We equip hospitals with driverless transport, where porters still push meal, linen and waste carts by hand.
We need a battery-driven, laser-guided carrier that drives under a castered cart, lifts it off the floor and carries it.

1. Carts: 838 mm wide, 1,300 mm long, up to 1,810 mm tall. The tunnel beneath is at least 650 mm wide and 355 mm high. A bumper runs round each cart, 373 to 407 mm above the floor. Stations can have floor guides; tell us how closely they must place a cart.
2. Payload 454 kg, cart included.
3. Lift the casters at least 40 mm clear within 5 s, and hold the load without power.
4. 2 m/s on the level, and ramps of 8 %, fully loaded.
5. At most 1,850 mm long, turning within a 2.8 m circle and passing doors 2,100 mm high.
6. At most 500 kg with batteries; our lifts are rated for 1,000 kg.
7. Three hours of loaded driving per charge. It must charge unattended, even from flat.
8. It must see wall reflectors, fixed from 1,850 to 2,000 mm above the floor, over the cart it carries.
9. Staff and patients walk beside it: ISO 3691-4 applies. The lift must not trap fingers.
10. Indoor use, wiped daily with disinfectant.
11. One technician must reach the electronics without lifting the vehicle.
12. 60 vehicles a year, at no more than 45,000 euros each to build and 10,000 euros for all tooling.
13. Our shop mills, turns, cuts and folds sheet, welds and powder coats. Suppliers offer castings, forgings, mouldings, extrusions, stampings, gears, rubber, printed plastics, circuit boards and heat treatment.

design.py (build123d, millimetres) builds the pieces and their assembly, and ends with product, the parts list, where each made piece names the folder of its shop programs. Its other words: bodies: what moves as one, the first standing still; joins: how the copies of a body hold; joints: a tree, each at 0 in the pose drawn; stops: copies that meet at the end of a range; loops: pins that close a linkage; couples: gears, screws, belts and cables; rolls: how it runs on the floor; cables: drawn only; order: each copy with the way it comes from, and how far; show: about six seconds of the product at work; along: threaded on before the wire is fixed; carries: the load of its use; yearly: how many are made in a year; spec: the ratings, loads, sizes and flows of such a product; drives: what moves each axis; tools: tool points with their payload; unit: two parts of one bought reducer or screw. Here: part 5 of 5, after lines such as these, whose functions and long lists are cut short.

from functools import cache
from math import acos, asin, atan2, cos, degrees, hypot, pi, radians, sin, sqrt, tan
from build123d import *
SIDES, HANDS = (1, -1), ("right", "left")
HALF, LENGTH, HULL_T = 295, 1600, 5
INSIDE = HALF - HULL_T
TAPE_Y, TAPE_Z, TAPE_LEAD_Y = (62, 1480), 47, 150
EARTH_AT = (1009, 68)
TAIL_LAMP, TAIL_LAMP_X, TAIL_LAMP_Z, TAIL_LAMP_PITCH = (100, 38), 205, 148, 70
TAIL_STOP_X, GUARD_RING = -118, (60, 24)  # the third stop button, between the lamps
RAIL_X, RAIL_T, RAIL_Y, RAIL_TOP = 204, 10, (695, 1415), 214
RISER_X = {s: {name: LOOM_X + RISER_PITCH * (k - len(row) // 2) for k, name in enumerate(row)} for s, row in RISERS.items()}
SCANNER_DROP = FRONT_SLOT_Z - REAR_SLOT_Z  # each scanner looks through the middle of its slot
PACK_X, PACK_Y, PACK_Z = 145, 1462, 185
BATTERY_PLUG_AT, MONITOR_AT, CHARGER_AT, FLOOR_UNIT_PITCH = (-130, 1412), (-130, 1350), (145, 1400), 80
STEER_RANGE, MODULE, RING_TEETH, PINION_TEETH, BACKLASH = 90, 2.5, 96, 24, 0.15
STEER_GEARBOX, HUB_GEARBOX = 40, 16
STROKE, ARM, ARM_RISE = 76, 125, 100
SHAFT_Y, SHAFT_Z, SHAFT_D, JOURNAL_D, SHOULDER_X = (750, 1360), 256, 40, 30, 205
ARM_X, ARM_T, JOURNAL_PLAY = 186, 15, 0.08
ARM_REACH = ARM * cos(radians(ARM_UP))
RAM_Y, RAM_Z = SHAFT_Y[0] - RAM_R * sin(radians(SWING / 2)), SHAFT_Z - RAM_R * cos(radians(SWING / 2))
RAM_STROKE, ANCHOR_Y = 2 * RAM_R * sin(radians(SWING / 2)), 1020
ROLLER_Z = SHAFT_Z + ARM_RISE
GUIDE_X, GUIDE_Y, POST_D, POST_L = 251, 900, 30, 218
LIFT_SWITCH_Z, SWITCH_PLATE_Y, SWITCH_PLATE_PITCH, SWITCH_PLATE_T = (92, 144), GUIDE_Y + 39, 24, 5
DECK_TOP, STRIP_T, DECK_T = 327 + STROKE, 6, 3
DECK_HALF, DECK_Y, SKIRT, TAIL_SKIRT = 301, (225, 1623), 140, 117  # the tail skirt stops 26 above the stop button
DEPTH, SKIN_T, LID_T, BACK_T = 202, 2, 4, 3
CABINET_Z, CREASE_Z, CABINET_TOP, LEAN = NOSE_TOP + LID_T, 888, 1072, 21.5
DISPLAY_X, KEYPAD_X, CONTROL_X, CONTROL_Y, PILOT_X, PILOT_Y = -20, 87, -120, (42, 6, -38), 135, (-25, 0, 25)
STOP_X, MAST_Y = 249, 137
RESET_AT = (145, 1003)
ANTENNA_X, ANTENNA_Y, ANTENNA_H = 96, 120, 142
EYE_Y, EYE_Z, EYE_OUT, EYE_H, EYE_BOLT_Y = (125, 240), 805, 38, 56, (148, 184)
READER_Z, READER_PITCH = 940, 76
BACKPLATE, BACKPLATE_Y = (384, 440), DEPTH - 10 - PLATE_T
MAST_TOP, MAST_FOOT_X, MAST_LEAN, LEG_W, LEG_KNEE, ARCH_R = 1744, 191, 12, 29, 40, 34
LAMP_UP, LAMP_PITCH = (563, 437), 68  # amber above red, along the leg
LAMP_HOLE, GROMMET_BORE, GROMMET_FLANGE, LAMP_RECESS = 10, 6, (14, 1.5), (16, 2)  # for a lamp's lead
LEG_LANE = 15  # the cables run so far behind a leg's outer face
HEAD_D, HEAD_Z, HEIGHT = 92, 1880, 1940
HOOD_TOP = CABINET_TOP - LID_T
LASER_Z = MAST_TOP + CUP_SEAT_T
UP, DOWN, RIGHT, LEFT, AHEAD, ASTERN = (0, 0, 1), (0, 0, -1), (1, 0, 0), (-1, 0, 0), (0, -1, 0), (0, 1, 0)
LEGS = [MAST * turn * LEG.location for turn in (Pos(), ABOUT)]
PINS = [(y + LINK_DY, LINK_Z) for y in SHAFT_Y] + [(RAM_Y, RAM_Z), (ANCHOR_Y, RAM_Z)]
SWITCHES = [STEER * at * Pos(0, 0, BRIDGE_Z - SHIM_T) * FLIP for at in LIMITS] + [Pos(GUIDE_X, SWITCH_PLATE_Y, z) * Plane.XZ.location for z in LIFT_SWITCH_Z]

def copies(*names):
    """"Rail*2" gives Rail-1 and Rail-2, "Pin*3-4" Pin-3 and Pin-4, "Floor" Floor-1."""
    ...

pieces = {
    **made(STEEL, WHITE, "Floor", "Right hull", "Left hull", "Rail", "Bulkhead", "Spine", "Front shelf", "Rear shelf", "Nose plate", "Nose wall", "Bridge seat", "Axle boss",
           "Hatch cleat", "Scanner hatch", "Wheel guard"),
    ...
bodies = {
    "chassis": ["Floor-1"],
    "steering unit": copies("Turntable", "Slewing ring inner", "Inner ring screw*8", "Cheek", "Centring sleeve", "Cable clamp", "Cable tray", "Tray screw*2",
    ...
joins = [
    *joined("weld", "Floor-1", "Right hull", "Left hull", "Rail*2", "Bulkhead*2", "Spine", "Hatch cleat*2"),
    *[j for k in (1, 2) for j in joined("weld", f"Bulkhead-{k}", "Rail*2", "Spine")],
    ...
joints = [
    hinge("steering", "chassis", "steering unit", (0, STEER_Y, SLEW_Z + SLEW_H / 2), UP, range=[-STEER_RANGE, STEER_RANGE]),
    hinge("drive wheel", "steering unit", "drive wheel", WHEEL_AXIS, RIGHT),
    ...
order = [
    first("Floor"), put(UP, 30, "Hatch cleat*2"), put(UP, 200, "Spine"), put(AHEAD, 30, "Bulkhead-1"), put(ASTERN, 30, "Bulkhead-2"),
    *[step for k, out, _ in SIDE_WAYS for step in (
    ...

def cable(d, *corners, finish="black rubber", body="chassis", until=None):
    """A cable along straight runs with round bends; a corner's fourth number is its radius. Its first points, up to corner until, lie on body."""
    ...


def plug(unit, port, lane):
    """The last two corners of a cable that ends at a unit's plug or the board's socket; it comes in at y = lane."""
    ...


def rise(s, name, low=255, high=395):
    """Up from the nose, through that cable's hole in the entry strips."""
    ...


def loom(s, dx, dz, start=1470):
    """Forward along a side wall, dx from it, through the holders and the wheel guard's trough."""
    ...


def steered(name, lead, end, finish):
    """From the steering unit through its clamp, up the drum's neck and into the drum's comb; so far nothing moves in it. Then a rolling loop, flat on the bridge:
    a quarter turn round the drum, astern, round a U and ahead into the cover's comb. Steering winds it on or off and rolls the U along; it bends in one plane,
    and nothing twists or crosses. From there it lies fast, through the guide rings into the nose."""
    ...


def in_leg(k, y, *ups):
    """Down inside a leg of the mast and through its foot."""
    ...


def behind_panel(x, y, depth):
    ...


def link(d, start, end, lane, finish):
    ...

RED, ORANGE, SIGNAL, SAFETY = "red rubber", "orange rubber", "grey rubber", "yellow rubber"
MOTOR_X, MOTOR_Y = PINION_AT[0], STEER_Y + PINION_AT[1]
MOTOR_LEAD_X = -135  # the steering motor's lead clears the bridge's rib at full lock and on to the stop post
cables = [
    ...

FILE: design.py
    *[cable(8, (x, BATTERY_PLUG_AT[1], 55), (x, BATTERY_PLUG_AT[1], 130), (x - 10, 1530, 190), *loom(-1, dx, -4, 1530), *rise(-1, pole, 230), *end, finish=finish)
      for pole, x, dx, end, finish in (("plus", -165, 5.5, plug("isolator", "in", 50), RED), ("minus", -150, 14, plug("fuses", "minus", 74), "black rubber"))],
    cable(10, (130, 1387, 228), (130, 1410, 228), (60, 1470, 272), (-200, 1520, 274), *loom(-1, 7, 6, 1490), *rise(-1, "pump", high=420), *plug("fuses", "pump", 86), finish=ORANGE),
    cable(4, (3 - INSIDE, EARTH_AT[0] - 6.5, EARTH_AT[1]), (3 - INSIDE, 180, EARTH_AT[1]), (-270, 110, 190), *rise(-1, "bond"), (-160, 140, 400), (-160, BACKPLATE_Y, 400),
          finish="green rubber"),
    link(8, ("isolator", "out"), ("fuses", "plus"), 84, RED),
    link(8, ("fuses", "feed"), ("contactor", "in"), 96, RED),
    link(8, ("contactor", "out"), ("fuses", "switched"), 96, RED),
    link(8, ("fuses", "traction plus"), ("traction", "plus"), 44, RED),
    link(8, ("fuses", "traction minus"), ("traction", "minus"), 54, "black rubber"),
    link(7, ("fuses", "steering"), ("steering", "supply"), 62, ORANGE),
    link(6, ("fuses", "converter"), ("converter", "in"), 64, ORANGE),
    link(6, ("converter", "out"), ("terminals", "in"), 62, RED),
    *[link(d, ("terminals", unit), (unit, port), lane, RED) for d, unit, port, lane in (
        (5, "board", "supply", 76), (5, "computer", "supply", 80), (5, "safety", "supply", 74), (4, "radio", "supply", 88), (4, "backup", "in", 80),
        (4, "traction", "logic", 84), (4, "steering", "logic", 90))],
    link(4, ("backup", "out"), ("override", "supply"), 70, RED),
    link(5, ("safety", "coil"), ("contactor", "coil"), 72, SAFETY),
    *[link(6, ("safety", unit), (unit, "safe"), 76, SAFETY) for unit in ("traction", "steering")],
    *[link(5, ("safety", f"{unit} copy"), (unit, "encoder"), lane, SIGNAL) for unit, lane in (("traction", 64), ("steering", 58))],
    link(4, ("safety", "lift"), ("board", "safe"), 58, SAFETY),
    link(4, ("safety", "brake"), ("override", "safety"), 82, SAFETY),
    link(4, ("traction", "brake"), ("override", "amplifier"), 80, SIGNAL),
    link(4, ("board", "valve"), ("override", "board"), 66, SIGNAL),
    link(5, ("computer", "safety"), ("safety", "data"), 78, SIGNAL),
    link(5, ("computer", "io"), ("board", "io"), 100, SIGNAL),
    link(5, ("computer", "radio"), ("radio", "data"), 84, SIGNAL),
    link(5, ("computer", "can"), ("traction", "can in"), 70, SIGNAL),
    link(5, ("traction", "can out"), ("steering", "can"), 92, SIGNAL),

    *[steered(phase, lambda y, z: [(x, y, 189), (x, y, z)], plug("traction", phase, 70), ORANGE) for phase, x in (("U", -140), ("V", -151), ("W", -140))],
    steered("hall", lambda y, z: [(-124, y, 189), (-124, y, z)], plug("traction", "hall", 70), SIGNAL),
    steered("brake", lambda y, z: [(-197, y, 164), (-197, y, 204), (-140, y, 204), (-118, y, z)], plug("override", "brake", 70), "black rubber"),
    steered("encoder", lambda y, z: [(-224, y, 133.5), (-224, y, 210), (-146, y, 210), (-124, y, z)], plug("safety", "traction encoder", 70), SAFETY),
    steered("steering motor", lambda y, z: [(MOTOR_X - 12, MOTOR_Y - 60, 150), (MOTOR_X - 12, MOTOR_Y - 60, 214), (MOTOR_LEAD_X, MOTOR_Y - 30, 214),
                                            (MOTOR_LEAD_X, MOTOR_Y + 20, z), (MOTOR_LEAD_X, y, z, 26)], plug("steering", "motor", 70), ORANGE),
    steered("steering encoder", lambda y, z: [(MOTOR_X - 29, MOTOR_Y, 53), (MOTOR_X - 58, MOTOR_Y, 53), (MOTOR_X - 58, MOTOR_Y, 200), (-124, MOTOR_Y + 40, z), (-124, y, z)],
            plug("safety", "steering encoder", 66), SAFETY),
    *[cable(4, *[(at * Pos(0, out, 10)).position for out in (7, 25)], *run, (s * 255, 250, 268), (s * 255, 205, 236), (s * 200, 110, 236), *rise(s, "limit"),
            *plug("board", f"{side} limit", lane), finish=SIGNAL) for s, side, at, run, lane in zip(SIDES, HANDS, SWITCHES, ([], [(-255, 540, 268)]), (76, 80))],
    *[cable(4, (GUIDE_X - 14, SWITCH_PLATE_Y - 10, z), (RAIL_X + 17, SWITCH_PLATE_Y - 10, z), (RAIL_X + 17, 690, z), *loom(1, 15, dz)[-2:], *rise(1, name),
            *plug("board", name, 72), finish=SIGNAL) for z, dz, name in zip(LIFT_SWITCH_Z, (-14, -10), ("lift down", "lift up"))],
    cable(5, (PACK_X + 31, PACK_Y, 258), (250, PACK_Y, 262), *loom(1, 13.5, -5, 1430), *rise(1, "valve"), *plug("override", "valve", 60)),
    cable(4, (PACK_X + 12, 1387, 226), (PACK_X + 12, 1420, 228), (215, 1432, 268), *loom(1, 5, 3, 1425), *rise(1, "pump relay"), *plug("board", "pump", 68)),
    cable(7, (40, 1480, 235 - SCANNER_DROP), (40, 1480, 282), (240, 1520, 282), *loom(1, 6, -4, 1490), *rise(1, "scanner"), *plug("safety", "rear", 50), finish=SAFETY),
    cable(7, (-40, 75, 235), (-40, 75, 262), (100, 75, 290), (100, 22, 290), (-RISER_X[-1]["scanner"], 22, 275), *rise(-1, "scanner", 275), *plug("safety", "front", 52),
          finish=SAFETY),  # its loop lets the hatch down
    *[cable(4, (s * TAIL_LAMP_X, LENGTH, TAIL_LAMP_Z), (s * TAIL_LAMP_X, LENGTH - 30, TAIL_LAMP_Z), (s * 262, 1560, 230), *loom(s, 16, 3), *rise(s, "tail"),
            *plug("board", f"{side} tail", 78)) for s, side in zip(SIDES, HANDS)],
    cable(6, (TAIL_STOP_X, LENGTH - 40, TAIL_LAMP_Z), (TAIL_STOP_X, LENGTH - 65, TAIL_LAMP_Z), (-240, LENGTH - 65, TAIL_LAMP_Z), (-250, 1465, 275), *loom(-1, 15.3, 9, 1430), *rise(-1, "tail stop"),
          *plug("safety", "tail stop", 58), finish=SAFETY),
    *[cable(4, (s * HALF, TAPE_LEAD_Y, TAPE_Z), (s * 262, TAPE_LEAD_Y, TAPE_Z), (s * 255, TAPE_LEAD_Y - 10, 170), *rise(s, "tape"), *plug("safety", f"{side} tape", 54), finish=SAFETY)
      for s, side in zip(SIDES, HANDS)],
    cable(12, (0, ANCHOR_Y - 42, RAM_Z + 32), (0, ANCHOR_Y - 42, 262), (0, 1200, 262), (60, 1330, 288), (PACK_X - 25, PACK_Y, 288), (PACK_X - 25, PACK_Y, PACK_Z + 56),
          body="cylinder", until=0),  # hydraulic hose, 6 mm bore

    *[cable(4, (LEGS[k] * Pos(0, up, LAMP_RECESS[1])).position, (*(LEGS[k] * Pos(0, up, -LEG_LANE)).position, 13), *in_leg(k, y, up - 60),
            (s * 150, 110, 860), *plug("board", f"{side} {colour}", 110))
      for k, s, side in zip((0, 1), SIDES, HANDS) for up, y, colour in zip(LAMP_UP, (-10, -2), ("amber", "red"))],
    cable(7, (0, MAST_Y + 4, LASER_Z), (0, MAST_Y + 4, MAST_TOP - 20), *in_leg(1, 12, 650), (-160, 96, 850), *plug("computer", "laser", 96), finish=SIGNAL),
    *[cable(5, (s * STOP_X, MAST_Y, CABINET_TOP - 40), (s * STOP_X, MAST_Y, 960), (s * 215, 64, 820), *plug("safety", f"{side} stop", 64), finish=SAFETY)
      for s, side in zip(SIDES, HANDS)],
    *[cable(4, (s * (STOP_X - 6), MAST_Y, CABINET_TOP - 40), (s * (STOP_X - 6), MAST_Y, 960), (s * 208, 70, 820), *plug("override", f"{side} stop", 70), finish=SAFETY)
      for s, side in zip(SIDES, HANDS)],
    *[cable(4, (s * (HALF - 28), *RESET_AT), (s * 225, *RESET_AT), (s * 200, 76, 860), *plug("safety", f"{side} reset", 76), finish=SAFETY) for s, side in zip(SIDES, HANDS)],
    *[cable(4, (s * HALF, sum(EYE_BOLT_Y) / 2, EYE_Z), (s * 255, sum(EYE_BOLT_Y) / 2, EYE_Z), (s * 215, 122, 825), *plug("board", f"{side} cart", 122), finish=SIGNAL)
      for s, side in zip(SIDES, HANDS)],
    *[cable(4, (s * ANTENNA_X, ANTENNA_Y, CABINET_TOP - 18), (s * ANTENNA_X, ANTENNA_Y + 10, 900), (s * 40, 80, 820), *plug("radio", side, 80)) for s, side in zip(SIDES, HANDS)],
    cable(4, (0, MAST_Y, HOOD_TOP - 32), (0, MAST_Y, 880), (-20, 104, 830), *plug("computer", "speaker", 104)),
    cable(5, (-20, DEPTH - BACK_T - 34, READER_Z), (-20, 135, READER_Z), (-40, 100, 840), *plug("computer", "reader", 100), finish=SIGNAL),
    *[cable(d, *behind_panel(x, y, depth), (x - 20, 98, 850), *plug("computer", port, 98), finish=SIGNAL) for d, x, y, depth, port in [
        (6, DISPLAY_X, -20, 30, "display"), (4, KEYPAD_X, 0, 10, "keypad"),
        (4, CONTROL_X, CONTROL_Y[0], 24, "service"), (4, CONTROL_X, CONTROL_Y[2], 24, "pendant"),
        *[(2.5, PILOT_X, y, 14, f"pilot {k}") for k, y in enumerate(PILOT_Y)]]],
    *[cable(4, *behind_panel(CONTROL_X + dx, CONTROL_Y[1], 34), (CONTROL_X + dx, lane, 850), *plug(unit, port, lane), finish=SIGNAL)
      for dx, unit, port, lane in ((4, "converter", "enable", 62), (-4, "override", "key", 74))],  # key switch
]

product = {
    "name": "Laser-guided hospital cart carrier",
    "yearly": 60,
    "pieces": pieces,
    "bodies": bodies,
    "joins": joins,
    "joints": joints,
    "stops": [{"joint": "lift", "at": at, "between": ["Cylinder rod-1", "Cylinder barrel-1"]} for at in (-STROKE, 0)],
    "loops": [
        {"between": ["tie links", "rear crank"], "at": [0, *PINS[1]], "axis": RIGHT},
        {"between": ["piston", "front crank"], "at": [0, *PINS[2]], "axis": RIGHT},
        {"between": ["deck", "roller 1"], "type": "slot", "at": [ARM_X - 10, SHAFT_Y[0] - ARM_REACH, ROLLER_Z], "axis": RIGHT, "along": ASTERN},
    ],
    "couples": [
        {"follows": "steering pinion", "drive": "steering", "ratio": RING_TEETH / PINION_TEETH, "between": ["Pinion-1", "Ring gear-1"]},
        {"follows": "steering rotor", "drive": "steering pinion", "ratio": STEER_GEARBOX, "between": ["Steering rotor-1", "Steering output-1"], "unit": True},
        {"follows": "traction rotor", "drive": "drive wheel", "ratio": HUB_GEARBOX, "between": ["Hub gearbox input-1", "Hub gearbox output-1"], "unit": True},
    ],
    "drives": [
        {"joint": "steering", "by": ["Steering motor-1", "Steering rotor-1"], "rated": 120, "peak": 240, "speed": 60},  # 1 N m x 40 x 4 x 0.75
        {"joint": "drive wheel", "by": ["Traction stator-1", "Traction rotor-1"], "rated": 72, "peak": 190, "speed": 1092, "brake": True},  # 4.8 N m x 16 x 0.94; 2 m/s
        {"joint": "lift", "by": ["Cylinder barrel-1", "Cylinder rod-1"], "rated": 6000, "peak": 7700, "speed": 20, "brake": True},
        {"joint": "laser head", "by": ["Laser base-1", "Laser head-1"], "rated": 0.05, "peak": 0.1, "speed": 2160},
    ],
    "tools": [{"on": "Deck pan-1", "at": [0, sum(DECK_Y) / 2, DECK_TOP], "payload_kg": 454}],
    "rolls": {"along": AHEAD, "wheels": [["drive wheel", "Drive tyre-1"], ["right wheel", "Rear tyre-1"], ["left wheel", "Rear tyre-2"]], "driven_by": "drive wheel"},
    "carries": [{"on": copies("Deck strip*2"), "newtons": 4450}],
    "cables": cables,
    "order": order,
    "show": [
        {"move": {"lift": -48, "steering": 90, "laser head": 720}, "seconds": 2.4},
        {"move": {"lift": 0, "steering": 0, "laser head": 1440}, "seconds": 2.4},
        {"move": {"drive wheel": 600, "laser head": 2160}, "light": True, "seconds": 2},
    ],
    "spec": {"size": [None, 1640, HEIGHT], "grams": 432000 + 70000, "volts": 48, "watts": 2400},
}
